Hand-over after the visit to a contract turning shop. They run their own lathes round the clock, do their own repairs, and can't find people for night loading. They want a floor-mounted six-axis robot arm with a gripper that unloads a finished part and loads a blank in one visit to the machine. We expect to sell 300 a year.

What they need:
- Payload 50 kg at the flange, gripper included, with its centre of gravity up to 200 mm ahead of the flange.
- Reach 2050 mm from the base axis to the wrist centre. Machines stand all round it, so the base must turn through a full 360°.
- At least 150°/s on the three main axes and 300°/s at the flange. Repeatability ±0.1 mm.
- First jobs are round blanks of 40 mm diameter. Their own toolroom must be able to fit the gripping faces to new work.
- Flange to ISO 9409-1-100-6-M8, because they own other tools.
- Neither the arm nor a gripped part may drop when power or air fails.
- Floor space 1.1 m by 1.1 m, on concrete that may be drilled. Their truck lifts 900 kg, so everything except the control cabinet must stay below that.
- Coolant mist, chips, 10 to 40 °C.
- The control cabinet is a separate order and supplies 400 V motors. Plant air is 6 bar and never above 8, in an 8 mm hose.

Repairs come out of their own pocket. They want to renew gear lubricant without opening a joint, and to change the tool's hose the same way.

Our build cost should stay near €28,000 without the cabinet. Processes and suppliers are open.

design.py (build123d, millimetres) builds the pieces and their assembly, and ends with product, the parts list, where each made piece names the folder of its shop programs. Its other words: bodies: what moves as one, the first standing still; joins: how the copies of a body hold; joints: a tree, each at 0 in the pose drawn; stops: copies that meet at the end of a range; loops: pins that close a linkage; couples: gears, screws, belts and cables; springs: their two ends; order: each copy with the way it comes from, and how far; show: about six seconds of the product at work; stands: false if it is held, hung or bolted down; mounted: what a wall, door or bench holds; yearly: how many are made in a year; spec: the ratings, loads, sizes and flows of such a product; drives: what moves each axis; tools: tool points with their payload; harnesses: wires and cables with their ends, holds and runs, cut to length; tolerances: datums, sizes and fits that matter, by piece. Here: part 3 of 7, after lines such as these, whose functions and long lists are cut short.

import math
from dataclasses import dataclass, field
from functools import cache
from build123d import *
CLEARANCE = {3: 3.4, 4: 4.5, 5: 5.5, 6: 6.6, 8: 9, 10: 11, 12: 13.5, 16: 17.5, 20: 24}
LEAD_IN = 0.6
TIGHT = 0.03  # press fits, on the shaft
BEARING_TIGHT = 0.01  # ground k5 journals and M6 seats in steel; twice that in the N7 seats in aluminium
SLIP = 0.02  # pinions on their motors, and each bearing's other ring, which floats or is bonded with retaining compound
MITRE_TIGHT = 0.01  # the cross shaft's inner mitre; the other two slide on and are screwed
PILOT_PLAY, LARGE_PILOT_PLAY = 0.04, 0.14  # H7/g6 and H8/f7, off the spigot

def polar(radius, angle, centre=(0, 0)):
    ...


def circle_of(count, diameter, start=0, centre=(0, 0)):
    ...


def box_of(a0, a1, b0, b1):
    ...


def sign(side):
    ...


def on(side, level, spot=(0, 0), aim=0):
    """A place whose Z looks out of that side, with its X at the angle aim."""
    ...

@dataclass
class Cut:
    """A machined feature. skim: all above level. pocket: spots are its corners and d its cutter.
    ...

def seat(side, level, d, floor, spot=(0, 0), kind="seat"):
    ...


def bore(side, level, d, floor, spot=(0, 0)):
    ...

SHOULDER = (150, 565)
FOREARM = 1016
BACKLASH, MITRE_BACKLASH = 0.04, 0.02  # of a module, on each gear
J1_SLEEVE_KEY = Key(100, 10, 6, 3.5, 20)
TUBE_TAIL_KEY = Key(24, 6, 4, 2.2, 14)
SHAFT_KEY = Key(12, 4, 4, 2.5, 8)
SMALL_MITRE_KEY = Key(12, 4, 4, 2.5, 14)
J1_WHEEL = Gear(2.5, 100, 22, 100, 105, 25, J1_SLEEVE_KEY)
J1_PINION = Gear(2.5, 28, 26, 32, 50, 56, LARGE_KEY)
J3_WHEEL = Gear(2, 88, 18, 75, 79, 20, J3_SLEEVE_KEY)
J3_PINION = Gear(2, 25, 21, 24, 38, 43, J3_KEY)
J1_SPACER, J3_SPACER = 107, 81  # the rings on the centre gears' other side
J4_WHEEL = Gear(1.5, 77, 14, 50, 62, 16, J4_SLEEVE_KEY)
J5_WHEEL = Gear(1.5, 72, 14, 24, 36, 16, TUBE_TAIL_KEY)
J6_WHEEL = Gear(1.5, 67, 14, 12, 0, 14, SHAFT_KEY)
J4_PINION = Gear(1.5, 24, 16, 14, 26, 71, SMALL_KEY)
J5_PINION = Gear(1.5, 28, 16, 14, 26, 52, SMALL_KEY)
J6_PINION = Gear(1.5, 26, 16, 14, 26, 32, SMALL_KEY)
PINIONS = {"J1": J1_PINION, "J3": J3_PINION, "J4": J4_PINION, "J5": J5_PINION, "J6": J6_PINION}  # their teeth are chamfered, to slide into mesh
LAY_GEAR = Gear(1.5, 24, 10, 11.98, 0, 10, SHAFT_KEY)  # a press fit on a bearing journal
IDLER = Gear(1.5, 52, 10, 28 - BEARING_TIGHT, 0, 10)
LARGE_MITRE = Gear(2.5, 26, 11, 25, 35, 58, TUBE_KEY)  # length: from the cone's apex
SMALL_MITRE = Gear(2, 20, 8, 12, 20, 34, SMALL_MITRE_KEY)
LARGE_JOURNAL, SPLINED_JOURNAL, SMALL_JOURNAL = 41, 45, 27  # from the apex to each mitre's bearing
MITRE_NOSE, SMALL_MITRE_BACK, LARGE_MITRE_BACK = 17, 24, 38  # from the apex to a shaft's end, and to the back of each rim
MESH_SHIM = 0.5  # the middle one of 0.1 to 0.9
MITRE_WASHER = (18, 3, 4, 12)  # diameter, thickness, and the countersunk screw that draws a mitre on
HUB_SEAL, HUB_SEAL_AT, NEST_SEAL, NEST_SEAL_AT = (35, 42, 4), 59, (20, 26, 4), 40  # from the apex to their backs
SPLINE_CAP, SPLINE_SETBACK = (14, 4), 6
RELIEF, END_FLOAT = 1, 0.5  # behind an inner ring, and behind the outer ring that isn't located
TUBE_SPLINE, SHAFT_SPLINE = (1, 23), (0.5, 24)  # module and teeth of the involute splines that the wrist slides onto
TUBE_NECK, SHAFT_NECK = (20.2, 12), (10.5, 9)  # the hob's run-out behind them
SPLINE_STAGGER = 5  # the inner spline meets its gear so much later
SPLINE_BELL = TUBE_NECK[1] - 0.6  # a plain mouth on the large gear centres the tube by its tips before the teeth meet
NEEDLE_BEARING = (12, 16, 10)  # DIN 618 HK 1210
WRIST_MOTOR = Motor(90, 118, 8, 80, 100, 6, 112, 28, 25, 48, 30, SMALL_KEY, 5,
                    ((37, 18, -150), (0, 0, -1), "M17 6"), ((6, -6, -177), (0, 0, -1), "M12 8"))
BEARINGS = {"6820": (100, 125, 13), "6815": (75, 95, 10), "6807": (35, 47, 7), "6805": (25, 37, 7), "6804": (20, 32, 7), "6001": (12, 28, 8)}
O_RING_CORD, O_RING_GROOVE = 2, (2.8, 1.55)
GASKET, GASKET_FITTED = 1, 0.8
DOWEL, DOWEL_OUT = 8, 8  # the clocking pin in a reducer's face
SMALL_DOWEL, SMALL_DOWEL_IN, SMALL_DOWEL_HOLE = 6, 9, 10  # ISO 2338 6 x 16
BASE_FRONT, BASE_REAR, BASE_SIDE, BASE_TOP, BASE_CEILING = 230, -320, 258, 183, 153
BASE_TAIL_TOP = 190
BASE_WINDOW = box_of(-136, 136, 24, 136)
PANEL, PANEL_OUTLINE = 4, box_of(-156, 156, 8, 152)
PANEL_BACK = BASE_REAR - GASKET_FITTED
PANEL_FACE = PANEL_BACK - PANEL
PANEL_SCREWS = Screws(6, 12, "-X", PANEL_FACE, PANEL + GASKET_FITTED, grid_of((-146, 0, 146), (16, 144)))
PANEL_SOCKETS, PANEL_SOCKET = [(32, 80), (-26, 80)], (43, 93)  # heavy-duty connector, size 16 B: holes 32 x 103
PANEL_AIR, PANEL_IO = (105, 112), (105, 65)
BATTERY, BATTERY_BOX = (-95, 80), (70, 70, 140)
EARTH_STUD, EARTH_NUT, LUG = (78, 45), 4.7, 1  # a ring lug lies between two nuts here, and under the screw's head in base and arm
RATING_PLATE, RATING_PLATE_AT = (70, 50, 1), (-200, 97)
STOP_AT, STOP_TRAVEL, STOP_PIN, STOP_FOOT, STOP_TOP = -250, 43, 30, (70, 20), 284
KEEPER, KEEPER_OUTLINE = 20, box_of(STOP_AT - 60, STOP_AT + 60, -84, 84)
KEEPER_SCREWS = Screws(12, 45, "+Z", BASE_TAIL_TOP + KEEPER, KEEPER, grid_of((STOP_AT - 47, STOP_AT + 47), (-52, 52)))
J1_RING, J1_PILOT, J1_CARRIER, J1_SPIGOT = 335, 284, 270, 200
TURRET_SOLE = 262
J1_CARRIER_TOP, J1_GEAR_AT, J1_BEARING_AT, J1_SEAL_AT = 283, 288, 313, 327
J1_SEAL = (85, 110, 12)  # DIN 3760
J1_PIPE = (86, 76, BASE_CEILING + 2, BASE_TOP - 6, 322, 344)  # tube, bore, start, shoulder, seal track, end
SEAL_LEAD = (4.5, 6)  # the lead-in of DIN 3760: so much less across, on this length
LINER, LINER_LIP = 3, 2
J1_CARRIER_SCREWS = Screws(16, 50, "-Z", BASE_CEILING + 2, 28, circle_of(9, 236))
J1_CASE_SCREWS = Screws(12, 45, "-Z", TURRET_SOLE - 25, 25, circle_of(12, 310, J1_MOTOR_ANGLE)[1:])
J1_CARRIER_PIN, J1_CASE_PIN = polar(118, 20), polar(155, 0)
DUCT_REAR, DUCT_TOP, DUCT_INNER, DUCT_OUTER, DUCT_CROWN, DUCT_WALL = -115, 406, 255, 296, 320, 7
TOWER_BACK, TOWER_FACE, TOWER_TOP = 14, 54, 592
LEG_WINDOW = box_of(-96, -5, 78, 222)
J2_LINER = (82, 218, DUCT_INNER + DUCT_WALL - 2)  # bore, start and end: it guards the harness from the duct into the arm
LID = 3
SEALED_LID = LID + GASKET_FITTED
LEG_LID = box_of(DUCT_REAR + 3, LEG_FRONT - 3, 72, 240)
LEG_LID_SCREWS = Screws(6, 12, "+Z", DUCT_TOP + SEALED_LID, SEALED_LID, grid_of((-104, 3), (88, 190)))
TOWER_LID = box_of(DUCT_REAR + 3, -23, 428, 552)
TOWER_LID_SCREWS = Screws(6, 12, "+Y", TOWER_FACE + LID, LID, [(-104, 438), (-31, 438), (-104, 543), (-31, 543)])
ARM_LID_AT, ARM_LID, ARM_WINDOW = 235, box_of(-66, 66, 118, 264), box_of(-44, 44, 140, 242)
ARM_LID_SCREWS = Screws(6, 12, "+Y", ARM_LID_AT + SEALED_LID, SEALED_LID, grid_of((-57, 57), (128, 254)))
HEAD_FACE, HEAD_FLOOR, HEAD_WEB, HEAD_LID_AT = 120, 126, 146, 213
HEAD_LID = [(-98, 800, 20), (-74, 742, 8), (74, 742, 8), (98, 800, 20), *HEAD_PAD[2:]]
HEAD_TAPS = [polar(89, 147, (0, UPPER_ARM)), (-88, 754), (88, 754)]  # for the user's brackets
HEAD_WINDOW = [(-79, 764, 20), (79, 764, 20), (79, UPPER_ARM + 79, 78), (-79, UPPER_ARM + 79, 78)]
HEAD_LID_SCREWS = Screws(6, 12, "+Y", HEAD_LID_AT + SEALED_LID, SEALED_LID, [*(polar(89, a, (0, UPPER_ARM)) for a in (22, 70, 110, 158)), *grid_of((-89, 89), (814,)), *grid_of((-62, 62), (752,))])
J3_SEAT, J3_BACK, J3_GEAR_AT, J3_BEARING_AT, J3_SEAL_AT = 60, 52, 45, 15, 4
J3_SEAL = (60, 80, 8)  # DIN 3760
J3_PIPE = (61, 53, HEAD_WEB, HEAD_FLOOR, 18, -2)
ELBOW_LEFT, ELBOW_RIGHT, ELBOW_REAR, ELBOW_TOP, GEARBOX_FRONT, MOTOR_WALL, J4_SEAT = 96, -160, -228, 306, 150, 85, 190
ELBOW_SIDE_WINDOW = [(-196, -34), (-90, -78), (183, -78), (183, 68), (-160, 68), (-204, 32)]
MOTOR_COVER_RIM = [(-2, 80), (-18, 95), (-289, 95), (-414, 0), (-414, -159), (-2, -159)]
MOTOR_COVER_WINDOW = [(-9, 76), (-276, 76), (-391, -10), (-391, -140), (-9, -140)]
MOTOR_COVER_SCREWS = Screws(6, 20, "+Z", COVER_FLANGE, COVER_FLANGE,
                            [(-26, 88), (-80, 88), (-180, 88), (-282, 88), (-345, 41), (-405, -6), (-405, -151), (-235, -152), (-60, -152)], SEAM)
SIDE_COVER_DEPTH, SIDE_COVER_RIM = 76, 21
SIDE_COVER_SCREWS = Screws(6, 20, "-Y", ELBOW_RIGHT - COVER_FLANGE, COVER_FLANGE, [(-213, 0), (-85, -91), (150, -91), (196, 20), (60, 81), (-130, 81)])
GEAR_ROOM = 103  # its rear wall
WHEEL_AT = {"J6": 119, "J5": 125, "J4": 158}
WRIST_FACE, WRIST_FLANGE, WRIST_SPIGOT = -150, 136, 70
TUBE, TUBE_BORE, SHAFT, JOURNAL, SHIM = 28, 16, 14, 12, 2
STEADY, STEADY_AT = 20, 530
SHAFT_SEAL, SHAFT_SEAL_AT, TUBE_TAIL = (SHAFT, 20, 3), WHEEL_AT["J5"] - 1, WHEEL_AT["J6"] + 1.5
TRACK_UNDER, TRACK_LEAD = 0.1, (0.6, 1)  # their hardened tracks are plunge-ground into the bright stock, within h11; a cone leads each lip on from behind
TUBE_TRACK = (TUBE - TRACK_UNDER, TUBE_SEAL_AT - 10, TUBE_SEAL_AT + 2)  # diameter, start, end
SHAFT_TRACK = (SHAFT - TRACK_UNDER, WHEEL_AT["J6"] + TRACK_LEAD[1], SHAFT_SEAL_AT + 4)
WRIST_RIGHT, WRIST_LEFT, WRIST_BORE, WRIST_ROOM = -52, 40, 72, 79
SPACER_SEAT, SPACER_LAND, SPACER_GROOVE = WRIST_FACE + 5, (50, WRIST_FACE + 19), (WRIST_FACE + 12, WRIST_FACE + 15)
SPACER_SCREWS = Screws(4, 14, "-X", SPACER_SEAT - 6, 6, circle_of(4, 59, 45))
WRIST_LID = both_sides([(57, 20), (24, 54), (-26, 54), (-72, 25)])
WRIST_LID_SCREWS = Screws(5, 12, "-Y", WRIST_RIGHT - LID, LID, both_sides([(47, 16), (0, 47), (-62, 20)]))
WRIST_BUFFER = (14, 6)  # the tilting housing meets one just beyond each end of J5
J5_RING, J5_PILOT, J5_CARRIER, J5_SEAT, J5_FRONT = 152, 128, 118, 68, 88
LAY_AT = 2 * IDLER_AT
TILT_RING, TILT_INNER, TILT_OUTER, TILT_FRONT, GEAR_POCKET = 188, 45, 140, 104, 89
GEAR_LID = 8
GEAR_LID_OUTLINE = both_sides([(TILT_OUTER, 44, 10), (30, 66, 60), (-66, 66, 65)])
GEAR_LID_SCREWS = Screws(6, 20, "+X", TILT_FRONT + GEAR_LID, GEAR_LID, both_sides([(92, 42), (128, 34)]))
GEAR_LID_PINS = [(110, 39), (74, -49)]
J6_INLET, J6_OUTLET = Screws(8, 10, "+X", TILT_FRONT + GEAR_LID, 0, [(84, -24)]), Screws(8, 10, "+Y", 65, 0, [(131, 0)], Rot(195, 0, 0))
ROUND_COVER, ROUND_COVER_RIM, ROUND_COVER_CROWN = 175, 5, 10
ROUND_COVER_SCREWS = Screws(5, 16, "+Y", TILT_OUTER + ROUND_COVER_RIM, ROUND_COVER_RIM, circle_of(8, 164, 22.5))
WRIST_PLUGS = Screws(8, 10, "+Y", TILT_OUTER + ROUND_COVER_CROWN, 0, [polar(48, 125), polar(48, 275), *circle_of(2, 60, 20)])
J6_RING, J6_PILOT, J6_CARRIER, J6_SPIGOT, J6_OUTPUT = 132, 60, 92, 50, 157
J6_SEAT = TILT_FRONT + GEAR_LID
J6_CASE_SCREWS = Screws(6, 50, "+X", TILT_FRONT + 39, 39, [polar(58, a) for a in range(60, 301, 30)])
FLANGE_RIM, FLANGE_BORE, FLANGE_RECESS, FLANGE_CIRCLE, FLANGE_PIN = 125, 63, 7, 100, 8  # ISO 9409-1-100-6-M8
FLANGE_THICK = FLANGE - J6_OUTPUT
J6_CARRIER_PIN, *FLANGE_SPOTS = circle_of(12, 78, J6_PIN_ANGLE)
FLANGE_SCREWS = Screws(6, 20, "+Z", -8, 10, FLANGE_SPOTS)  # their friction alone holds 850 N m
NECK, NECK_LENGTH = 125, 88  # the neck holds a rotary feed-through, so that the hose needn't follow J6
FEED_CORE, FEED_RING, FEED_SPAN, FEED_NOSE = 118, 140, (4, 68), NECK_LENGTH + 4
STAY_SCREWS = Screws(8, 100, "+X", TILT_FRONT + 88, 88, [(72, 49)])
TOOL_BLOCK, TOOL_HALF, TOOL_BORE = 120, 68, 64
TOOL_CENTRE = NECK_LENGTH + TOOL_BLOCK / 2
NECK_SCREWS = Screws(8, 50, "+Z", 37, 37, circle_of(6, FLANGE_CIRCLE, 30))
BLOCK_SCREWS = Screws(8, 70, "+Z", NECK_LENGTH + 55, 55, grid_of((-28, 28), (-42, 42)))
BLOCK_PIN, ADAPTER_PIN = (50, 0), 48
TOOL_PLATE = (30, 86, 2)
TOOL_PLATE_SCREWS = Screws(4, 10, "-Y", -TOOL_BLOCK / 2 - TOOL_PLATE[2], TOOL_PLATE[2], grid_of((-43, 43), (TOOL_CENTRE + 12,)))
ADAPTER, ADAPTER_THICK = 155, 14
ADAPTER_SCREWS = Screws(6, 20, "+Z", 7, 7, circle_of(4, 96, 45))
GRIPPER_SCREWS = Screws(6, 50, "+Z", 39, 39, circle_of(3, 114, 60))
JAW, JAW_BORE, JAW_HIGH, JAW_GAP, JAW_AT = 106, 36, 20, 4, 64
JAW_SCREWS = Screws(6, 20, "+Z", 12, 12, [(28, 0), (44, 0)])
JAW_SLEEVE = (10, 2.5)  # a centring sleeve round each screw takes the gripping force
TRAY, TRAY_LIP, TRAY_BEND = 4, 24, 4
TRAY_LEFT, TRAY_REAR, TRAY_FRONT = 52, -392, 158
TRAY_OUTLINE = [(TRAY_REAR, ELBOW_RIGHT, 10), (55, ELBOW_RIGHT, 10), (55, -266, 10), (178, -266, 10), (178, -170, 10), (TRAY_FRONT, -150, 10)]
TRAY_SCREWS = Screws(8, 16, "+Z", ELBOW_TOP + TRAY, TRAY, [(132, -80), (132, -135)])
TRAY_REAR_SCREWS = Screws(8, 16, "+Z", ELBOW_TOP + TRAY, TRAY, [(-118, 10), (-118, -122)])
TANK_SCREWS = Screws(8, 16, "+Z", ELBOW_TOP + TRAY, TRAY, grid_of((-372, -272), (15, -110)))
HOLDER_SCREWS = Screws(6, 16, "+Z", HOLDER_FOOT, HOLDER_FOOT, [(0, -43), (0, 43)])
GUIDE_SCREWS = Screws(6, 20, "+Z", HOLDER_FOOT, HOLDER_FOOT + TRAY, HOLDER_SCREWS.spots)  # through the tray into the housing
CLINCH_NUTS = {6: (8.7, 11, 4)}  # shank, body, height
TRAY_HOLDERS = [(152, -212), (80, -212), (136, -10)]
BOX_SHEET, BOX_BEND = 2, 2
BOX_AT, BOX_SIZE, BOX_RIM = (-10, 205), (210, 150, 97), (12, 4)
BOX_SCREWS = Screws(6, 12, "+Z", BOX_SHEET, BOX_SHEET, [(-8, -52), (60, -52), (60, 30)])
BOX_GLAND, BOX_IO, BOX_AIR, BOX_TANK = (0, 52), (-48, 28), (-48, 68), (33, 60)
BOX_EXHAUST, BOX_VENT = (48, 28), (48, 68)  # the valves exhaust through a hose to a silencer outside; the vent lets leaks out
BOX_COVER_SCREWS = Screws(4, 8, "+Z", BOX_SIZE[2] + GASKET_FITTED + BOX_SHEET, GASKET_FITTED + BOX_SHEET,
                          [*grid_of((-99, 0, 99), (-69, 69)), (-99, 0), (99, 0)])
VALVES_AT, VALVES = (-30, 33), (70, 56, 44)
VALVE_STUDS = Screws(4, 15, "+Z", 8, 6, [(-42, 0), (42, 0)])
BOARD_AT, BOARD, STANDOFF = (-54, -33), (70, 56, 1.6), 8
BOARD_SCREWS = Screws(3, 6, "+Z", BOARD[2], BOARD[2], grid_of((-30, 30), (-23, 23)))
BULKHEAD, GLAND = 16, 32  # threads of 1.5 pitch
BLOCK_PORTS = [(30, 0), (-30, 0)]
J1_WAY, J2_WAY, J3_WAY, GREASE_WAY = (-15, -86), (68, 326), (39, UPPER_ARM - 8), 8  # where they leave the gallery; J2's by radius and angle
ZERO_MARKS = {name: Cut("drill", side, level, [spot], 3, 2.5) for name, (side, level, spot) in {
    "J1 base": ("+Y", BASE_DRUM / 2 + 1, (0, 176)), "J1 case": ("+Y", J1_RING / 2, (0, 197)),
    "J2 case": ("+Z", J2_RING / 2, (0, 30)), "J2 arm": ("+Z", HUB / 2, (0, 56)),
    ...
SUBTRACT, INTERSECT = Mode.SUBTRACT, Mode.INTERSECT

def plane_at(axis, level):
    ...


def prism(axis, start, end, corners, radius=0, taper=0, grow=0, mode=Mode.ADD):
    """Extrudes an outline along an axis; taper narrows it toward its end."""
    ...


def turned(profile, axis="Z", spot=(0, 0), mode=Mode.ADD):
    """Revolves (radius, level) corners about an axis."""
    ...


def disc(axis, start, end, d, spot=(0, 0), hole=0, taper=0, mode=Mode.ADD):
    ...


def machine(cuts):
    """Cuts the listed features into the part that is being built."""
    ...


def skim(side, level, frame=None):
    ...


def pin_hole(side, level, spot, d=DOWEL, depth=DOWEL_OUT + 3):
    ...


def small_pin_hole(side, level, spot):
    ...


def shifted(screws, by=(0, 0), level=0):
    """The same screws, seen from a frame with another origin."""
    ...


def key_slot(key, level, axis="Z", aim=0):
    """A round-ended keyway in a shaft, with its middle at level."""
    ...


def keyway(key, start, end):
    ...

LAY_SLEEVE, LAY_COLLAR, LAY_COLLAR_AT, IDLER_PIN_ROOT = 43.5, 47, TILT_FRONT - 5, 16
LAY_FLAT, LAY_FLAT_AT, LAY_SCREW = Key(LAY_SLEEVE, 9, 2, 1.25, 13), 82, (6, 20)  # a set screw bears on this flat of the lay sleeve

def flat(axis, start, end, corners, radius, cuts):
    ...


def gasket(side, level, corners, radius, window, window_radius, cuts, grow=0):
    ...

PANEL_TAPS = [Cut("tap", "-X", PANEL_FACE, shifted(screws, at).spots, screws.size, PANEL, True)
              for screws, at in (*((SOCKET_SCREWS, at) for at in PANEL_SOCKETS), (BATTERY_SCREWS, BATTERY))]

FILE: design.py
@cache
def make_connector_panel():
    with BuildPart() as panel:
        prism("X", PANEL_FACE, PANEL_BACK, PANEL_OUTLINE, 6)
        with BuildSketch(plane_at("X", PANEL_FACE)):
            with Locations(*PANEL_SOCKETS):
                RectangleRounded(PANEL_SOCKET[0] - 5, PANEL_SOCKET[1] - 5, 2)
            with Locations(BATTERY):
                RectangleRounded(BATTERY_BOX[0] + 1, BATTERY_BOX[1] + 1, 2)
            with Locations(PANEL_AIR, PANEL_IO):
                Circle(BULKHEAD / 2 + 0.2)
            with Locations(EARTH_STUD):
                Circle(CLEARANCE[5] / 2)
        extrude(amount=PANEL, mode=SUBTRACT)
        machine([PANEL_SCREWS.holes(), *PANEL_TAPS])
    return panel.part


@cache
def make_panel_gasket():
    return gasket("-X", BASE_REAR, PANEL_OUTLINE, 6, BASE_WINDOW, 12, [PANEL_SCREWS.holes()])


@cache
def make_rating_plate():
    with BuildPart() as plate:
        with BuildSketch():
            RectangleRounded(*RATING_PLATE[:2], 2)
        extrude(amount=RATING_PLATE[2])
    return plate.part


@cache
def make_stop_keeper():
    with BuildPart() as keeper:
        prism("Z", BASE_TAIL_TOP, BASE_TAIL_TOP + KEEPER, KEEPER_OUTLINE, 8)
        with BuildSketch(Plane(on("+Z", BASE_TAIL_TOP, (STOP_AT, 0), 90))):
            SlotCenterToCenter(2 * STOP_TRAVEL + 1, STOP_PIN + 1)
        extrude(amount=KEEPER, mode=SUBTRACT)
        machine([KEEPER_SCREWS.holes()])
    return keeper.part


@cache
def make_duct_lid():
    return flat("Z", DUCT_TOP + GASKET_FITTED, DUCT_TOP + SEALED_LID, LEG_LID, 6, [LEG_LID_SCREWS.holes()])


@cache
def make_duct_lid_gasket():
    return gasket("+Z", DUCT_TOP, LEG_LID, 6, LEG_WINDOW, 8, [LEG_LID_SCREWS.holes()])


@cache
def make_tower_lid():
    return flat("Y", TOWER_FACE, TOWER_FACE + LID, TOWER_LID, 6, [TOWER_LID_SCREWS.holes()])


@cache
def make_arm_lid():
    return flat("Y", ARM_LID_AT + GASKET_FITTED, ARM_LID_AT + SEALED_LID, ARM_LID, 8, [ARM_LID_SCREWS.holes()])


@cache
def make_arm_lid_gasket():
    return gasket("+Y", ARM_LID_AT, ARM_LID, 8, ARM_WINDOW, 12, [ARM_LID_SCREWS.holes()])


HEAD_LID_HOLES = [HEAD_LID_SCREWS.holes(), Cut("drill", "+Y", HEAD_LID_SCREWS.level, HEAD_TAPS[:1], 10, SEALED_LID, True)]


@cache
def make_arm_head_lid():
    return flat("Y", HEAD_LID_AT + GASKET_FITTED, HEAD_LID_AT + SEALED_LID, HEAD_LID, 0, HEAD_LID_HOLES)


@cache
def make_head_lid_gasket():
    return gasket("+Y", HEAD_LID_AT, HEAD_LID, 0, HEAD_WINDOW, 0, HEAD_LID_HOLES)


@cache
def make_motor_cover_gasket():
    return gasket("+Z", 0, MOTOR_COVER_RIM, 10, MOTOR_COVER_WINDOW, 4, [shifted(MOTOR_COVER_SCREWS).holes()])


@cache
def make_side_cover_gasket():
    return gasket("-Y", ELBOW_RIGHT, ELBOW_SIDE_WINDOW, 10, ELBOW_SIDE_WINDOW, 10, [SIDE_COVER_SCREWS.holes()], SIDE_COVER_RIM - 2)


@cache
def make_wrist_lid():
    return flat("Y", WRIST_RIGHT, WRIST_RIGHT - LID, WRIST_LID, 8, [WRIST_LID_SCREWS.holes()])


@cache
def make_wrist_lid_gasket():
    opening = Cut("drill", "+Y", WRIST_RIGHT, d=WRIST_ROOM, depth=GASKET, through=True)
    return flat("Y", WRIST_RIGHT, WRIST_RIGHT - GASKET, WRIST_LID, 8, [opening, WRIST_LID_SCREWS.holes()])


@cache
def make_round_cover_gasket():
    with BuildPart() as gasket:
        disc("Y", TILT_OUTER, TILT_OUTER + GASKET, ROUND_COVER, hole=J5_RING + 2)
        machine([ROUND_COVER_SCREWS.holes()])
    return gasket.part


GEAR_LID_CUTS = [seat("+X", J6_SEAT, J6_PILOT, TILT_FRONT - 0.5), Cut("ream", "+X", J6_SEAT, GEAR_LID_PINS, SMALL_DOWEL + SLIP, GEAR_LID, True),
                 GEAR_LID_SCREWS.holes(), Cut("drill", "+X", J6_SEAT, J6_CASE_SCREWS.spots, CLEARANCE[6], GEAR_LID, True),
                 Cut("drill", "+X", J6_SEAT, STAY_SCREWS.spots, CLEARANCE[STAY_SCREWS.size], GEAR_LID, True), J6_INLET.threads(GEAR_LID)]


@cache
def make_gear_lid():
    return flat("X", TILT_FRONT, J6_SEAT, GEAR_LID_OUTLINE, 0, GEAR_LID_CUTS)


STOP_PAD = (36, 26, 6)


@cache
def make_stop_pad():
    with BuildPart() as pad:
        with BuildSketch():
            RectangleRounded(*STOP_PAD[:2], 3)
        extrude(amount=STOP_PAD[2])
    return pad.part


@cache
def make_wrist_buffer():
    with BuildPart() as buffer:
        with BuildSketch():
            Circle(WRIST_BUFFER[0] / 2)
        extrude(amount=WRIST_BUFFER[1])
    return buffer.part


def folded(axis, start, end, path, sheet, bend):
    """A strip whose outer face follows path, turning left by right angles."""
    ways = [(Vector(*b) - Vector(*a)).normalized() for a, b in zip(path, path[1:])]
    lefts = [Vector(-way.Y, way.X) * sheet for way in ways]
    inner = [Vector(*p) + a + b for p, a, b in zip(path, [Vector(), *lefts], [*lefts, Vector()])]
    bent = [0 < k < len(path) - 1 for k in range(len(path))]
    prism(axis, start, end, [(*p, b * (bend + sheet)) for p, b in zip(path, bent)] + [(p.X, p.Y, b * bend) for p, b in zip(inner, bent)][::-1])


TRAY_TOP = ELBOW_TOP + TRAY
TRAY_FLAT_EDGE = TRAY_LEFT - TRAY - TRAY_BEND
TRAY_NUTS = [spot for at in TRAY_HOLDERS[:2] for spot in shifted(HOLDER_SCREWS, at).spots]
TRAY_HOLES = [TRAY_SCREWS.holes(), TRAY_REAR_SCREWS.holes(), TANK_SCREWS.holes(), shifted(GUIDE_SCREWS, TRAY_HOLDERS[2], TRAY_TOP).holes(),
              Cut("drill", "+Z", TRAY_TOP, TRAY_NUTS, CLINCH_NUTS[HOLDER_SCREWS.size][0], TRAY, True)]


@cache
def make_hose_tray():
    with BuildPart() as tray:
        prism("Z", ELBOW_TOP, TRAY_TOP, [*TRAY_OUTLINE, (TRAY_FRONT, TRAY_FLAT_EDGE), (TRAY_REAR, TRAY_FLAT_EDGE)])
        folded("X", TRAY_REAR, TRAY_FRONT, [(TRAY_FLAT_EDGE - 10, ELBOW_TOP), (TRAY_LEFT, ELBOW_TOP), (TRAY_LEFT, ELBOW_TOP + TRAY_LIP)], TRAY, TRAY_BEND)
        machine(TRAY_HOLES)
    return tray.part


# The valve box is welded tight from a bent strip, two sides and a rim, and its cover lies on a gasket.
BOX_END, BOX_SIDE, BOX_WALL_TOP = BOX_SIZE[0] / 2, BOX_SIZE[1] / 2, BOX_SIZE[2] - BOX_RIM[1]
BOX_EDGE, BOX_OUTLINE = BOX_SIDE - BOX_SHEET, box_of(-BOX_END, BOX_END, -BOX_SIDE, BOX_SIDE)
BOX_WINDOW = box_of(BOX_RIM[0] - BOX_END, BOX_END - BOX_RIM[0], BOX_RIM[0] - BOX_SIDE, BOX_SIDE - BOX_RIM[0])
BOX_PATH = [(-BOX_END, BOX_WALL_TOP), (-BOX_END, 0), (BOX_END, 0), (BOX_END, BOX_WALL_TOP)]
STANDOFF_SPOTS, STANDOFF_SHANK = shifted(BOARD_SCREWS, BOARD_AT).spots, 4.2
BOX_HOLES = [BOX_SCREWS.holes(), Cut("drill", "+Z", BOX_SHEET, STANDOFF_SPOTS, STANDOFF_SHANK, BOX_SHEET, True),
             Cut("drill", "+X", BOX_END, [BOX_GLAND], GLAND + 0.4, BOX_SHEET, True), Cut("drill", "+X", BOX_END, [BOX_IO, BOX_AIR, BOX_EXHAUST, BOX_VENT], BULKHEAD + 0.4, BOX_SHEET, True),
             Cut("drill", "-X", -BOX_END, [BOX_TANK], BULKHEAD + 0.4, BOX_SHEET, True)]
STUD_SPOTS = shifted(VALVE_STUDS, VALVES_AT).spots
BOX_DRILLED = [Cut("drill", "+Z", BOX_SHEET, STUD_SPOTS, VALVE_STUDS.size, BOX_SHEET, True)]


@cache
def make_valve_box():
    with BuildPart() as box:
        folded("Y", -BOX_EDGE, BOX_EDGE, BOX_PATH, BOX_SHEET, BOX_BEND)
        machine(BOX_HOLES + BOX_DRILLED)
    return box.part


@cache
def make_valve_box_side():
    corners = [(x, z, 0 if z else BOX_BEND + BOX_SHEET) for x, z in BOX_PATH]
    return flat("Y", BOX_EDGE, BOX_SIDE, corners, 0, [])


BOX_RIM_TAPS = [BOX_COVER_SCREWS.threads(BOX_RIM[1])]


@cache
def make_valve_box_rim():
    with BuildPart() as rim:
        prism("Z", BOX_WALL_TOP, BOX_SIZE[2], BOX_OUTLINE, 1)
        prism("Z", BOX_WALL_TOP, BOX_SIZE[2], BOX_WINDOW, 3, mode=SUBTRACT)
        machine(BOX_RIM_TAPS)
    return rim.part


@cache
def make_valve_box_gasket():
    return gasket("+Z", BOX_SIZE[2], BOX_OUTLINE, 3, BOX_WINDOW, 3, [BOX_COVER_SCREWS.holes()])


@cache
def make_valve_box_cover():
    return flat("Z", BOX_COVER_SCREWS.level - BOX_SHEET, BOX_COVER_SCREWS.level, BOX_OUTLINE, 3, [BOX_COVER_SCREWS.holes()])


@cache
def make_valve_board():
    return flat("Z", 0, BOARD[2], box_of(-BOARD[0] / 2, BOARD[0] / 2, -BOARD[1] / 2, BOARD[1] / 2), 0, [Cut("drill", "+Z", BOARD[2], BOARD_SCREWS.spots, 3.2, BOARD[2], True)])


# ================================================================ turned pieces
def broken(profile):
    """A profile whose corners with a third number are chamfered by it."""
    corners = []
    for before, (r, level, *size), after in zip(profile[-1:] + profile, profile, profile[1:] + profile[:1]):
        here = Vector(r, level)
        corners += [here + (Vector(*p[:2]) - here).normalized() * size[0] for p in (before, after)] if size else [here]
    return [(round(p.X, 4), round(p.Y, 4)) for p in corners]


def lathe_piece(profile, axis, cuts=(), keys=()):
    with BuildPart() as piece:
        turned(profile, axis)
        machine(cuts)
        for key, level in keys:
            key_slot(key, level, axis)
    return piece.part


def stepped(steps, hole=0):
    """A shaft or pipe from (diameter, start, end) steps, with a lead-in at each end."""
    outer = [(d / 2, level) for d, *ends in steps for level in ends]
    mouth = (LEAD_IN,) * (hole > JOURNAL)
    return broken([(hole / 2, outer[0][1], *mouth), (*outer[0], LEAD_IN), *outer[1:-1], (*outer[-1], LEAD_IN), (hole / 2, outer[-1][1], *mouth)])


def pipe_profile(pipe, seal):
    """A long cone leads the seal's lip onto its hardened track."""
    tube, hole, start, shoulder, track, end = pipe
    r, lead = seal[0] / 2, math.copysign(SEAL_LEAD[1], end - start)
    return broken([(hole / 2, start), (r + TIGHT, start, LEAD_IN), (r + TIGHT, shoulder), (tube / 2, shoulder), (tube / 2, track), (r, track),
                   (r, end - lead), (r - SEAL_LEAD[0] / 2, end), (hole / 2, end, 0.4)])


def liner_profile(hole, start, end):
    """Pressed in behind its lip. Both mouths are flared and stand out of the pipe, so that the harness meets no steel."""
    r, lip = hole / 2, math.copysign(LINER_LIP, end - start)
    return [(r - LINER, start + 2 * lip), (r - 1.2, start - lip), (r - 0.2, start - lip), (r - 0.2, end - 11 * lip), (r + 0.04, end - 10 * lip), (r + 0.04, end),
            (r + 1.5, end), (r + 1.5, end + lip), (r, end + lip), (r - 2, end), (r - LINER, end - 2 * lip)]


def plain_shaft(start, first, second, end, fits):
    return stepped([(JOURNAL + fits[0], start, first), (SHAFT, first, second), (JOURNAL + fits[1], second, end)])


def spline_end(d, start, spline, neck, span):
    """The steps of a shaft that ends in a neck and a spline."""
    module, teeth = spline
    return [(d, start, span[0] - neck[1]), (neck[0], span[0] - neck[1], span[0]), (module * (teeth + 2), *span)]


def splined_shaft(profile, keys, spline, span):
    with BuildPart() as shaft:
        add(lathe_piece(profile, "X", keys=keys))
        with BuildSketch(plane_at("X", span[0])):
            Circle(TUBE)
            add(toothed(*spline), mode=SUBTRACT)
        extrude(amount=span[1] - span[0], mode=SUBTRACT)
    return shaft.part


MITRE_KEY_AT = (MITRE_NOSE + SMALL_MITRE.length) / 2
TUBE_BEARING_AT = WHEEL_AT["J4"] - J4_WHEEL.length
LAY_GEAR_AT = GEAR_POCKET + SHIM
J1_PIPE_PROFILE, J3_PIPE_PROFILE = pipe_profile(J1_PIPE, J1_SEAL), pipe_profile(J3_PIPE, J3_SEAL)
J1_LINER_PROFILE, J3_LINER_PROFILE = (liner_profile(*pipe[1:3], pipe[-1]) for pipe in (J1_PIPE, J3_PIPE))
J2_LINER_PROFILE = liner_profile(*J2_LINER)
J1_SPACER_PROFILE = stepped([(J1_SPACER, J1_CARRIER_TOP, J1_GEAR_AT)], J1_WHEEL.bore + 0.1)
J3_SPACER_PROFILE = stepped([(J3_SPACER, J3_GEAR_AT, J3_BACK)], J3_WHEEL.bore + 0.1)
TUBE_SPLINE_SPAN = [FOREARM - SPLINE_SETBACK - level for level in (LARGE_MITRE.length, LARGE_MITRE_BACK)]
SHAFT_SPLINE_SPAN = [FOREARM - SPLINE_SETBACK - level for level in (SMALL_MITRE.length, MITRE_NOSE - 1)]
TUBE_SHOULDER = TUBE_BEARING_AT + BEARINGS["6805"][2]
TUBE_STEPS = [(J5_WHEEL.bore + TIGHT, TUBE_TAIL, TUBE_BEARING_AT - 1), (25 + BEARING_TIGHT, TUBE_BEARING_AT - 1, TUBE_SHOULDER), (TUBE - TRACK_LEAD[0], TUBE_SHOULDER),
              (TUBE, TUBE_SHOULDER + TRACK_LEAD[1], TUBE_TRACK[1]), TUBE_TRACK, *spline_end(TUBE, TUBE_TRACK[2], TUBE_SPLINE, TUBE_NECK, TUBE_SPLINE_SPAN)]
TUBE_PROFILE = broken([(TUBE_BORE / 2, SHAFT_SEAL_AT), (SHAFT_SEAL[1] / 2, SHAFT_SEAL_AT), (SHAFT_SEAL[1] / 2, TUBE_TAIL, 0.4), *stepped(TUBE_STEPS, TUBE_BORE)[2:]])
TUBE_KEYS = [(TUBE_TAIL_KEY, WHEEL_AT["J5"] + 8)]
LONG_SHAFT_PROFILE = stepped([(JOURNAL - SLIP, GEAR_ROOM - 8, GEAR_ROOM + SHIM), (JOURNAL + TIGHT, GEAR_ROOM + SHIM, WHEEL_AT["J6"]), (SHAFT - TRACK_LEAD[0], WHEEL_AT["J6"]),
                              SHAFT_TRACK, *spline_end(SHAFT, SHAFT_TRACK[2], SHAFT_SPLINE, SHAFT_NECK, SHAFT_SPLINE_SPAN)])
LONG_SHAFT_KEYS = [(SHAFT_KEY, WHEEL_AT["J6"] - 7)]
STEADY_PROFILE = broken([(SHAFT / 2 + 0.03, 0), (TUBE_BORE / 2 - 0.05, 0, 0.4), (TUBE_BORE / 2 - 0.05, STEADY, 0.4), (SHAFT / 2 + 0.03, STEADY)])
# The long J4 and J5 pinions carry a hardened journal beyond their teeth, which runs in a needle bearing; the draw bolt goes through it.
PINION_JOURNAL_END = SHIM + NEEDLE_BEARING[2]
PINION_JOURNAL_PROFILE = stepped([(J4_PINION.bore + TIGHT, -14, 0), (16, 0, SHIM / 2), (NEEDLE_BEARING[0] - SLIP / 2, SHIM / 2, PINION_JOURNAL_END)], CLEARANCE[WRIST_MOTOR.tap])
CROSS_SHAFT_PROFILE = plain_shaft(MITRE_NOSE, SMALL_MITRE.length, LAY_AT - SMALL_MITRE.length - MESH_SHIM, LAY_AT - MITRE_NOSE, (MITRE_TIGHT, -SLIP))
CROSS_SHAFT_TAP, LAY_SHAFT_TAP = (Cut("tap", side, level, d=MITRE_WASHER[2], depth=10) for side, level in (("+Z", LAY_AT - MITRE_NOSE), ("-Z", MITRE_NOSE)))
CROSS_SHAFT_KEYS = [(SMALL_MITRE_KEY, MITRE_KEY_AT), (SMALL_MITRE_KEY, LAY_AT - MITRE_KEY_AT)]
LAY_SHAFT_PROFILE = plain_shaft(MITRE_NOSE, SMALL_MITRE.length, GEAR_POCKET - 8, LAY_GEAR_AT + LAY_GEAR.face + 1, (-SLIP, BEARING_TIGHT))
LAY_SHAFT_KEYS = [(SMALL_MITRE_KEY, MITRE_KEY_AT), (SHAFT_KEY, LAY_GEAR_AT + 5)]
# The lay sleeve slides out for shimming. It seats on its collar, the gear lid takes the mitres' thrust, and the idler meshes through a window
LAY_SEATS = [BEARINGS[number][1] + SLIP for number in ("6804", "6001")]
LAY_SLEEVE_PROFILE = broken([
    (LAY_SEATS[0] / 2, SMALL_JOURNAL, 0.4), (LAY_SLEEVE / 2 - 0.2, SMALL_JOURNAL, LEAD_IN), (LAY_SLEEVE / 2 - 0.2, 72), ((LAY_SLEEVE - SLIP) / 2, 73),
    ((LAY_SLEEVE - SLIP) / 2, LAY_COLLAR_AT), (LAY_COLLAR / 2 - 0.1, LAY_COLLAR_AT), (LAY_COLLAR / 2 - 0.1, TILT_FRONT, 0.4),
    (20, TILT_FRONT), (20, GEAR_POCKET), (LAY_SEATS[1] / 2, GEAR_POCKET, 0.4), (LAY_SEATS[1] / 2, GEAR_POCKET - 9),
    (12.5, GEAR_POCKET - 9), (12.5, SMALL_MITRE.length + MESH_SHIM), (LAY_SEATS[0] / 2, SMALL_MITRE.length + MESH_SHIM)])
LAY_WINDOW = Cut("pocket", "+Z", TILT_FRONT, box_of(-28, 28, -36, -12), 10, TILT_FRONT - GEAR_POCKET - 1)
IDLER_PIN_PROFILE = stepped([(JOURNAL + TIGHT, GEAR_POCKET - IDLER_PIN_ROOT, GEAR_POCKET), (16, GEAR_POCKET, LAY_GEAR_AT + 2), (JOURNAL - SLIP, LAY_GEAR_AT + 2, LAY_GEAR_AT + 10)])
# The spacer clamps the splined mitre's bearing and carries its seal. Its funnel and land bring the drive tube onto the axis before the splines meet
SPACER_ENDS, SPACER_BORE = (WRIST_FACE - 5.5, -SPLINED_JOURNAL - 7), 39
SPACER_STEPS = [(WRIST_SPIGOT - PILOT_PLAY, SPACER_ENDS[0], SPACER_SEAT - 0.4), (SPACER_LAND[0] - 0.1, SPACER_SEAT - 0.4, SPACER_GROOVE[0]), (SPACER_LAND[0] - 2 * O_RING_GROOVE[1], *SPACER_GROOVE),
                (SPACER_LAND[0] - 0.1, SPACER_GROOVE[1], SPACER_LAND[1]), (BEARINGS["6807"][1] - 0.06, SPACER_LAND[1], SPACER_ENDS[1])]
SPACER_PROFILE = broken([(SPACER_BORE / 2, SPACER_ENDS[0]), *stepped(SPACER_STEPS)[1:-1], (HUB_SEAL[1] / 2, SPACER_ENDS[1], 0.4), (HUB_SEAL[1] / 2, -HUB_SEAL_AT), (SPACER_BORE / 2, -HUB_SEAL_AT),
                         (SPACER_BORE / 2, -100), (TUBE / 2 + 0.4, -100), (TUBE / 2 + 0.4, WRIST_FACE + 10)])
SPACER_CUTS = [SPACER_SCREWS.seats(SPACER_SCREWS.level - SPACER_ENDS[0]), SPACER_SCREWS.holes()]
STOP_PIN_PROFILE = stepped([(STOP_FOOT[0], 0, STOP_FOOT[1]), (STOP_PIN, STOP_FOOT[1], STOP_TOP - BASE_TAIL_TOP + STOP_FOOT[1])])
ROUND_COVER_PROFILE = broken([(0, TILT_OUTER + 1), (72, TILT_OUTER + 1), (72, TILT_OUTER - 3), (J5_RING / 2 + 0.95, TILT_OUTER - 3, LEAD_IN), (J5_RING / 2 + 0.95, TILT_OUTER), (ROUND_COVER / 2, TILT_OUTER),
                              (ROUND_COVER / 2, TILT_OUTER + ROUND_COVER_RIM, 1), (77, TILT_OUTER + ROUND_COVER_RIM), (60, TILT_OUTER + ROUND_COVER_CROWN), (0, TILT_OUTER + ROUND_COVER_CROWN)])
ROUND_COVER_CUTS = [ROUND_COVER_SCREWS.holes(), WRIST_PLUGS.threads(ROUND_COVER_CROWN - 1)]
FLANGE_PROFILE = broken([(15, 5 - FLANGE_THICK), (J6_SPIGOT / 2, 5 - FLANGE_THICK), (J6_SPIGOT / 2, -FLANGE_THICK, LEAD_IN), (FLANGE_RIM / 2, -FLANGE_THICK, 1), (FLANGE_RIM / 2, 0, 1),
                         (FLANGE_BORE / 2, 0, LEAD_IN), (FLANGE_BORE / 2, -FLANGE_RECESS), (15, -FLANGE_RECESS)])
FLANGE_PIN_AT = (FLANGE_CIRCLE / 2, 0)
FLANGE_CUTS = [FLANGE_SCREWS.seats(8), FLANGE_SCREWS.holes(), NECK_SCREWS.threads(FLANGE_THICK), pin_hole("+Z", 0, FLANGE_PIN_AT, FLANGE_PIN),
               Cut("ream", "+Z", 0, [J6_CARRIER_PIN], DOWEL, FLANGE_THICK, True)]
ADAPTER_PROFILE = broken([(20, -4, LEAD_IN), (TOOL_BORE / 2 - PILOT_PLAY / 2, -4, LEAD_IN), (TOOL_BORE / 2 - PILOT_PLAY / 2, 0), (ADAPTER / 2, 0, 2), (ADAPTER / 2, ADAPTER_THICK, 2), (20, ADAPTER_THICK, LEAD_IN)])
ADAPTER_CUTS = [ADAPTER_SCREWS.seats(7), ADAPTER_SCREWS.holes(), shifted(GRIPPER_SCREWS, level=ADAPTER_THICK).threads(ADAPTER_THICK),
                Cut("ream", "+Z", ADAPTER_THICK, [(ADAPTER_PIN, 0)], SMALL_DOWEL + SLIP, ADAPTER_THICK, True)]


@cache
def make_j1_cable_pipe():
    return lathe_piece(J1_PIPE_PROFILE, "Z")


@cache
def make_j3_cable_pipe():
    return lathe_piece(J3_PIPE_PROFILE, "Y")


@cache
def make_j1_pipe_liner():
    return lathe_piece(J1_LINER_PROFILE, "Z")


@cache
def make_j2_liner():
    return lathe_piece(J2_LINER_PROFILE, "Y")


@cache
def make_j3_pipe_liner():
    return lathe_piece(J3_LINER_PROFILE, "Y")


@cache
def make_j1_gear_spacer():
    return lathe_piece(J1_SPACER_PROFILE, "Z")


@cache
def make_j3_gear_spacer():
    return lathe_piece(J3_SPACER_PROFILE, "Y")


@cache
def make_j5_drive_tube():
    return splined_shaft(TUBE_PROFILE, TUBE_KEYS, TUBE_SPLINE, TUBE_SPLINE_SPAN)


@cache
def make_j6_drive_shaft():
    return splined_shaft(LONG_SHAFT_PROFILE, LONG_SHAFT_KEYS, SHAFT_SPLINE, SHAFT_SPLINE_SPAN)


@cache
def make_steady_bush():
    return lathe_piece(STEADY_PROFILE, "Z")


@cache
def make_pinion_journal():
    return lathe_piece(PINION_JOURNAL_PROFILE, "Z")


@cache
def make_cross_shaft():
    return lathe_piece(CROSS_SHAFT_PROFILE, "Z", [CROSS_SHAFT_TAP], CROSS_SHAFT_KEYS)


@cache
def make_lay_shaft():
    return lathe_piece(LAY_SHAFT_PROFILE, "Z", [LAY_SHAFT_TAP], LAY_SHAFT_KEYS)


@cache
def make_lay_sleeve():
    return lathe_piece(LAY_SLEEVE_PROFILE, "Z", [LAY_WINDOW], [(LAY_FLAT, LAY_FLAT_AT)])


@cache
def make_idler_pin():
    return lathe_piece(IDLER_PIN_PROFILE, "Z")


@cache
def make_wrist_spacer():
    return lathe_piece(SPACER_PROFILE, "X", SPACER_CUTS)


@cache
def make_stop_pin():
    return lathe_piece(STOP_PIN_PROFILE, "Z")


@cache
def make_round_cover():
    return lathe_piece(ROUND_COVER_PROFILE, "Y", ROUND_COVER_CUTS)


@cache
def make_tool_flange():
    return lathe_piece(FLANGE_PROFILE, "Z", [*FLANGE_CUTS, ZERO_MARKS["J6 flange"]])


@cache
def make_gripper_adapter():
    return lathe_piece(ADAPTER_PROFILE, "Z", ADAPTER_CUTS)


# ================================================================ milled pieces of the tool
BLOCK_FRONT, STATION_AXIS = NECK_LENGTH + TOOL_BLOCK, (0, TOOL_CENTRE)
BLOCK_OUTLINE = [(-TOOL_BLOCK / 2, NECK_LENGTH, 2), (TOOL_BLOCK / 2, NECK_LENGTH, 2), (TOOL_BLOCK / 2, BLOCK_FRONT, 2), (-TOOL_BLOCK / 2, BLOCK_FRONT, 2)]

BLOCK_CUTS = [
    *(cut for side in ("+X", "-X") for cut in (
        skim(side, sign(side) * TOOL_HALF), seat(side, sign(side) * TOOL_HALF, TOOL_BORE, -sign(side), STATION_AXIS),
        Cut("tap", side, sign(side) * TOOL_HALF, shifted(ADAPTER_SCREWS, STATION_AXIS).spots, ADAPTER_SCREWS.size, 15),
        small_pin_hole(side, sign(side) * TOOL_HALF, (0, TOOL_CENTRE + ADAPTER_PIN)))),
    seat("-Z", NECK_LENGTH, FLANGE_BORE, FEED_NOSE + 1), bore("-Z", FEED_NOSE + 1, 54, TOOL_CENTRE - 12), pin_hole("-Z", NECK_LENGTH, BLOCK_PIN, SMALL_DOWEL + SLIP, SMALL_DOWEL_HOLE),
    BLOCK_SCREWS.holes_from_behind(), BLOCK_SCREWS.seats(BLOCK_FRONT - BLOCK_SCREWS.level),
    Cut("tap", "+Z", BLOCK_FRONT, BLOCK_PORTS, BULKHEAD, 30, True, fine=True), TOOL_PLATE_SCREWS.threads()]


@cache
def make_tool_block():
    with BuildPart() as block:
        prism("X", -TOOL_HALF - 1, TOOL_HALF + 1, BLOCK_OUTLINE)
        machine(BLOCK_CUTS)
    return block.part


@cache
def make_tool_plate():
    with BuildPart() as plate:
        with BuildSketch():
            RectangleRounded(*TOOL_PLATE[:2], 2)
            Circle(CLEARANCE[TOOL_PLATE_SCREWS.size] / 2, mode=SUBTRACT)
        extrude(amount=-TOOL_PLATE[2])
    return plate.part


JAW_CUTS = [JAW_SCREWS.seats(JAW_HIGH - JAW_SCREWS.level), JAW_SCREWS.holes()]
JAW_SEATS = [bore("-Z", 0, JAW_SLEEVE[0], JAW_SLEEVE[1] + 0.5, spot) for spot in JAW_SCREWS.spots]


@cache
def make_gripper_jaw():
    """A third of a ring, as soft jaws are before they are bored to the work."""
    apex = (JAW_GAP / 2 / math.sin(math.radians(60)), 0)
    with BuildPart() as jaw:
        with BuildSketch() as sector:
            Circle(JAW / 2)
            Circle(JAW_BORE / 2, mode=SUBTRACT)
            Polygon(apex, polar(2 * JAW, -60, apex), polar(2 * JAW, 60, apex), align=None, mode=INTERSECT)
            fillet(sector.vertices(), 2)
        extrude(amount=JAW_HIGH)
        machine(JAW_CUTS + JAW_SEATS)
    return jaw.part


# ================================================================ gears
def gap_flank(module, teeth, backlash, tip=1):
    """One side of a tooth gap as (radius, angle from the gap's middle): three points of the root fillet, then two more of the involute."""
    pitch, pressure = module * teeth / 2, math.radians(20)
    base, root = pitch * math.cos(pressure), pitch - 1.25 * module

    def on_flank(r):
        angle = math.acos(min(base / r, 1))
        return r, (math.pi / 2 + backlash) * module / 2 / pitch - (math.tan(pressure) - pressure) + math.tan(angle) - angle

    foot, floor = on_flank(root + 0.42 * module), 0.12 * module / pitch
    flank = [(root, floor), (root + 0.11 * module, 0.33 * floor + 0.67 * foot[1]), foot, on_flank(pitch), on_flank(pitch + tip * module)]
    return [(r, math.degrees(angle)) for r, angle in flank]


def gear_blank(gear):
    tip, hole = gear.radius + gear.module, gear.bore / 2
    hub = [(gear.hub / 2, gear.face), (gear.hub / 2, gear.length, 0.4)] if gear.hub else []
    lip = [(hole, 2), (hole - 2, 2), (hole - 2, 0)] if not gear.key else [(hole, 0, 0.4)]
    lead = (gear.module,) * (gear in PINIONS.values())
    return broken([(tip, 0, *lead), (tip, gear.face), *hub, (hole, gear.length, 0.4), *lip])


def toothed(module, teeth, backlash=BACKLASH, tip=1):
    """The face of a gear or spline, with a gap on its X axis."""
    flank, step = gap_flank(module, teeth, backlash, tip), 360 / teeth
    with BuildSketch(mode=Mode.PRIVATE) as wheel:
        with BuildLine():
            for k in range(teeth):
                rising = [polar(r, k * step + angle) for r, angle in flank]
                falling = [polar(r, (k + 1) * step - angle) for r, angle in flank]
                arcs = [Edge.make_three_point_arc(*side[i:i + 3]) for side in (rising, falling) for i in (0, 2)]
                add([*arcs, Edge.make_line(rising[-1], falling[-1]), Edge.make_line(falling[0], polar(flank[0][0], (k + 1) * step + flank[0][1]))])
        make_face()
    return wheel.sketch


@cache
def spur_gear(gear):
    with BuildPart() as wheel:
        with BuildSketch():
            add(toothed(gear.module, gear.teeth))
            Circle(gear.radius - 2 * gear.module, mode=SUBTRACT)
        extrude(amount=gear.face)
        if gear in PINIONS.values():
            turned([(gear.radius, 0), (gear.radius + 2 * gear.module, 0), (gear.radius + 2 * gear.module, 2 * gear.module)], mode=SUBTRACT)
        turned([(min(r, gear.radius - 1.5 * gear.module), z) for r, z in gear_blank(gear)])
        if gear.key:
            keyway(gear.key, 0, gear.length)
    return wheel.part


def make_j1_centre_gear():
    return spur_gear(J1_WHEEL)


def make_j1_pinion():
    return spur_gear(J1_PINION)


def make_j3_centre_gear():
    return spur_gear(J3_WHEEL)


def make_j3_pinion():
    return spur_gear(J3_PINION)


def make_j4_gear():
    return spur_gear(J4_WHEEL)


def make_j5_gear():
    return spur_gear(J5_WHEEL)


def make_j6_gear():
    return spur_gear(J6_WHEEL)


def make_j4_pinion():
    return spur_gear(J4_PINION)


def make_j5_pinion():
    return spur_gear(J5_PINION)


def make_j6_pinion():
    return spur_gear(J6_PINION)


def make_lay_gear():
    return spur_gear(LAY_GEAR)


def make_idler_gear():
    return spur_gear(IDLER)


SMALL_MITRE_TOE = (SMALL_MITRE.radius + 1.4 * SMALL_MITRE.module / math.sqrt(2)) * (1 - SMALL_MITRE.face / SMALL_MITRE.radius / math.sqrt(2))  # from the apex to its front face


@cache
def mitre_gear(gear, journal, fit, spline=None):
    """A ground mitre gear, bought with its hub finished to order, with its cone's apex at the origin. The large one carries the small one's bearing."""
    cone = gear.radius * math.sqrt(2)
    toe = 1 - gear.face / cone

    def on_back_cone(height, across=0, share=1):
        return Vector(gear.radius + height / math.sqrt(2), across, gear.radius - height / math.sqrt(2)) * share

    def gap(share):
        flat_gap = [polar(r, angle) for r, angle in gap_flank(gear.module, gear.teeth * math.sqrt(2), MITRE_BACKLASH)]
        flat_gap.append((flat_gap[-1][0] + 0.5, flat_gap[-1][1] + 0.25))
        sides = [[on_back_cone(flat_gap[i][0] - cone, hand * (flat_gap[max(i, 2)][1] + 0.03), share) for i in (0, 2, 3, 5)] for hand in (1, -1)]
        edges = [edge for side in sides for edge in (Edge.make_line(*side[:2]), Edge.make_three_point_arc(*side[1:]))]
        return Wire([*edges, Edge.make_line(sides[0][0], sides[1][0]), Edge.make_line(sides[0][-1], sides[1][-1])])

    rim = [on_back_cone(height * gear.module, 0, share) for height, share in ((-1.4, toe), (1, toe), (1, 1), (-2, 1))]
    hole, pocket = spline[0] * (spline[1] / 2 - 0.8) if spline else gear.bore / 2, (BEARINGS["6804"][1] + SLIP) / 2
    length, floor = gear.length + SPLINE_SETBACK * bool(spline), SMALL_MITRE.length + MESH_SHIM
    if gear is LARGE_MITRE:
        back, shoulder, end = LARGE_MITRE_BACK, journal - MESH_SHIM, length + SPLINE_BELL * bool(spline)
        steps = [(NEST_SEAL[1] - 2, NEST_SEAL_AT + 3, NEST_SEAL_AT), (NEST_SEAL[1], NEST_SEAL_AT, floor)] * bool(spline) + [(2 * pocket, floor, rim[0].Z)]
    else:
        back, shoulder, end = SMALL_MITRE_BACK, journal, NEST_SEAL_AT + 1.5 if spline else length
        steps = [(SPLINE_CAP[0], SMALL_MITRE_TOE + SPLINE_CAP[1], SMALL_MITRE_TOE)] * bool(spline)
    nest = [(hole, steps[0][1] if steps else rim[0].Z), *((d / 2, level) for d, *ends in steps for level in ends)]
    with BuildPart() as mitre:
        turned(broken([*((p.X, p.Z) for p in rim), (gear.hub / 2 + 4, back), (gear.hub / 2 + 1.7, back), (gear.hub / 2 + 1.7, shoulder),
                       ((gear.hub + fit) / 2, shoulder), ((gear.hub + fit) / 2, end, LEAD_IN), (hole, end), *nest]))
        tooth_gap = Solid.make_loft([gap(toe - 0.03), gap(1.03)], True)
        with PolarLocations(0, gear.teeth):
            add(tooth_gap, mode=SUBTRACT)
        if spline:
            extrude(toothed(*spline, 0, 1.2), length, dir=(0, 0, 1), mode=SUBTRACT)
            mouth, start = hole + 2.1 * spline[0], length - (0.2 if gear is LARGE_MITRE else SPLINE_STAGGER)
            turned([(0, start - mouth), (mouth, start), (mouth, end), (0, end)], mode=SUBTRACT)
        else:
            keyway(gear.key, 0, gear.length)
    return mitre.part


def make_large_mitre_gear():
    return mitre_gear(LARGE_MITRE, LARGE_JOURNAL, -SLIP)


def make_small_mitre_gear():
    return mitre_gear(SMALL_MITRE, SMALL_JOURNAL, BEARING_TIGHT)


def make_large_splined_mitre_gear():
    return mitre_gear(LARGE_MITRE, SPLINED_JOURNAL, -SLIP, TUBE_SPLINE)


def make_small_splined_mitre_gear():
    return mitre_gear(SMALL_MITRE, SMALL_JOURNAL, BEARING_TIGHT, SHAFT_SPLINE)


# ================================================================ bought reducers: case, carrier and input of each inside
def sleeve(outer, inner):
    """A profile from outer and inner (diameter, start, end) steps."""
    return [(d / 2, level) for d, *ends in outer for level in ends] + [(d / 2, level) for d, *ends in inner for level in ends][::-1]


@dataclass
class UnitPart:
    axis: str
    profile: list
    cuts: list = field(default_factory=list)
    dowel: tuple = None  # side, level, spot
    o_ring: tuple = None  # the spigot's diameter, level
    key: tuple = None  # key, level
    face_ring: float = 0  # the bore of an O-ring in the face that carries the dowel: no bolt hole passes it by


def fitted(d):
    return d - (PILOT_PLAY if d < 120 else LARGE_PILOT_PLAY)


def grease_ways(side, start, end, circle):
    """The ways along a reducer's three cranks."""
    return Cut("drill", side, start, circle_of(3, circle, 30), GREASE_WAY, abs(end - start), True)


FROM_SHOULDER = (-SHOULDER[0], -SHOULDER[1])
REDUCER_PARTS = {
    "J1 reducer case": UnitPart("Z", sleeve([(J1_RING, BASE_TOP + 9, TURRET_SOLE), (fitted(J1_PILOT), TURRET_SOLE, 274)], [(J1_CARRIER + 0.1, BASE_TOP + 9, 274)]),
                                [J1_CASE_SCREWS.seats(45), J1_CASE_SCREWS.holes(), ZERO_MARKS["J1 case"]], ("+Z", TURRET_SOLE, J1_CASE_PIN), (J1_PILOT, 268)),
    "J1 reducer carrier": UnitPart("Z", sleeve([(fitted(J1_SPIGOT), BASE_TOP - 5, BASE_TOP), (J1_CARRIER, BASE_TOP, 274), (260, 274, J1_CARRIER_TOP)],
                                               [(186, BASE_TOP - 5, BASE_TOP), (90, BASE_TOP, 268), (112, 268, 270 - END_FLOAT), (125 + SLIP, 270 - END_FLOAT, J1_CARRIER_TOP)]),
                                   [J1_CARRIER_SCREWS.threads(), grease_ways("+Z", J1_CARRIER_TOP, BASE_TOP, 160)], ("-Z", BASE_TOP, J1_CARRIER_PIN), face_ring=206),
    "J1 reducer input": UnitPart("Z", sleeve([(100.015, 270, 326)], [(88, 270, 326)]), key=(J1_SLEEVE_KEY, 300)),
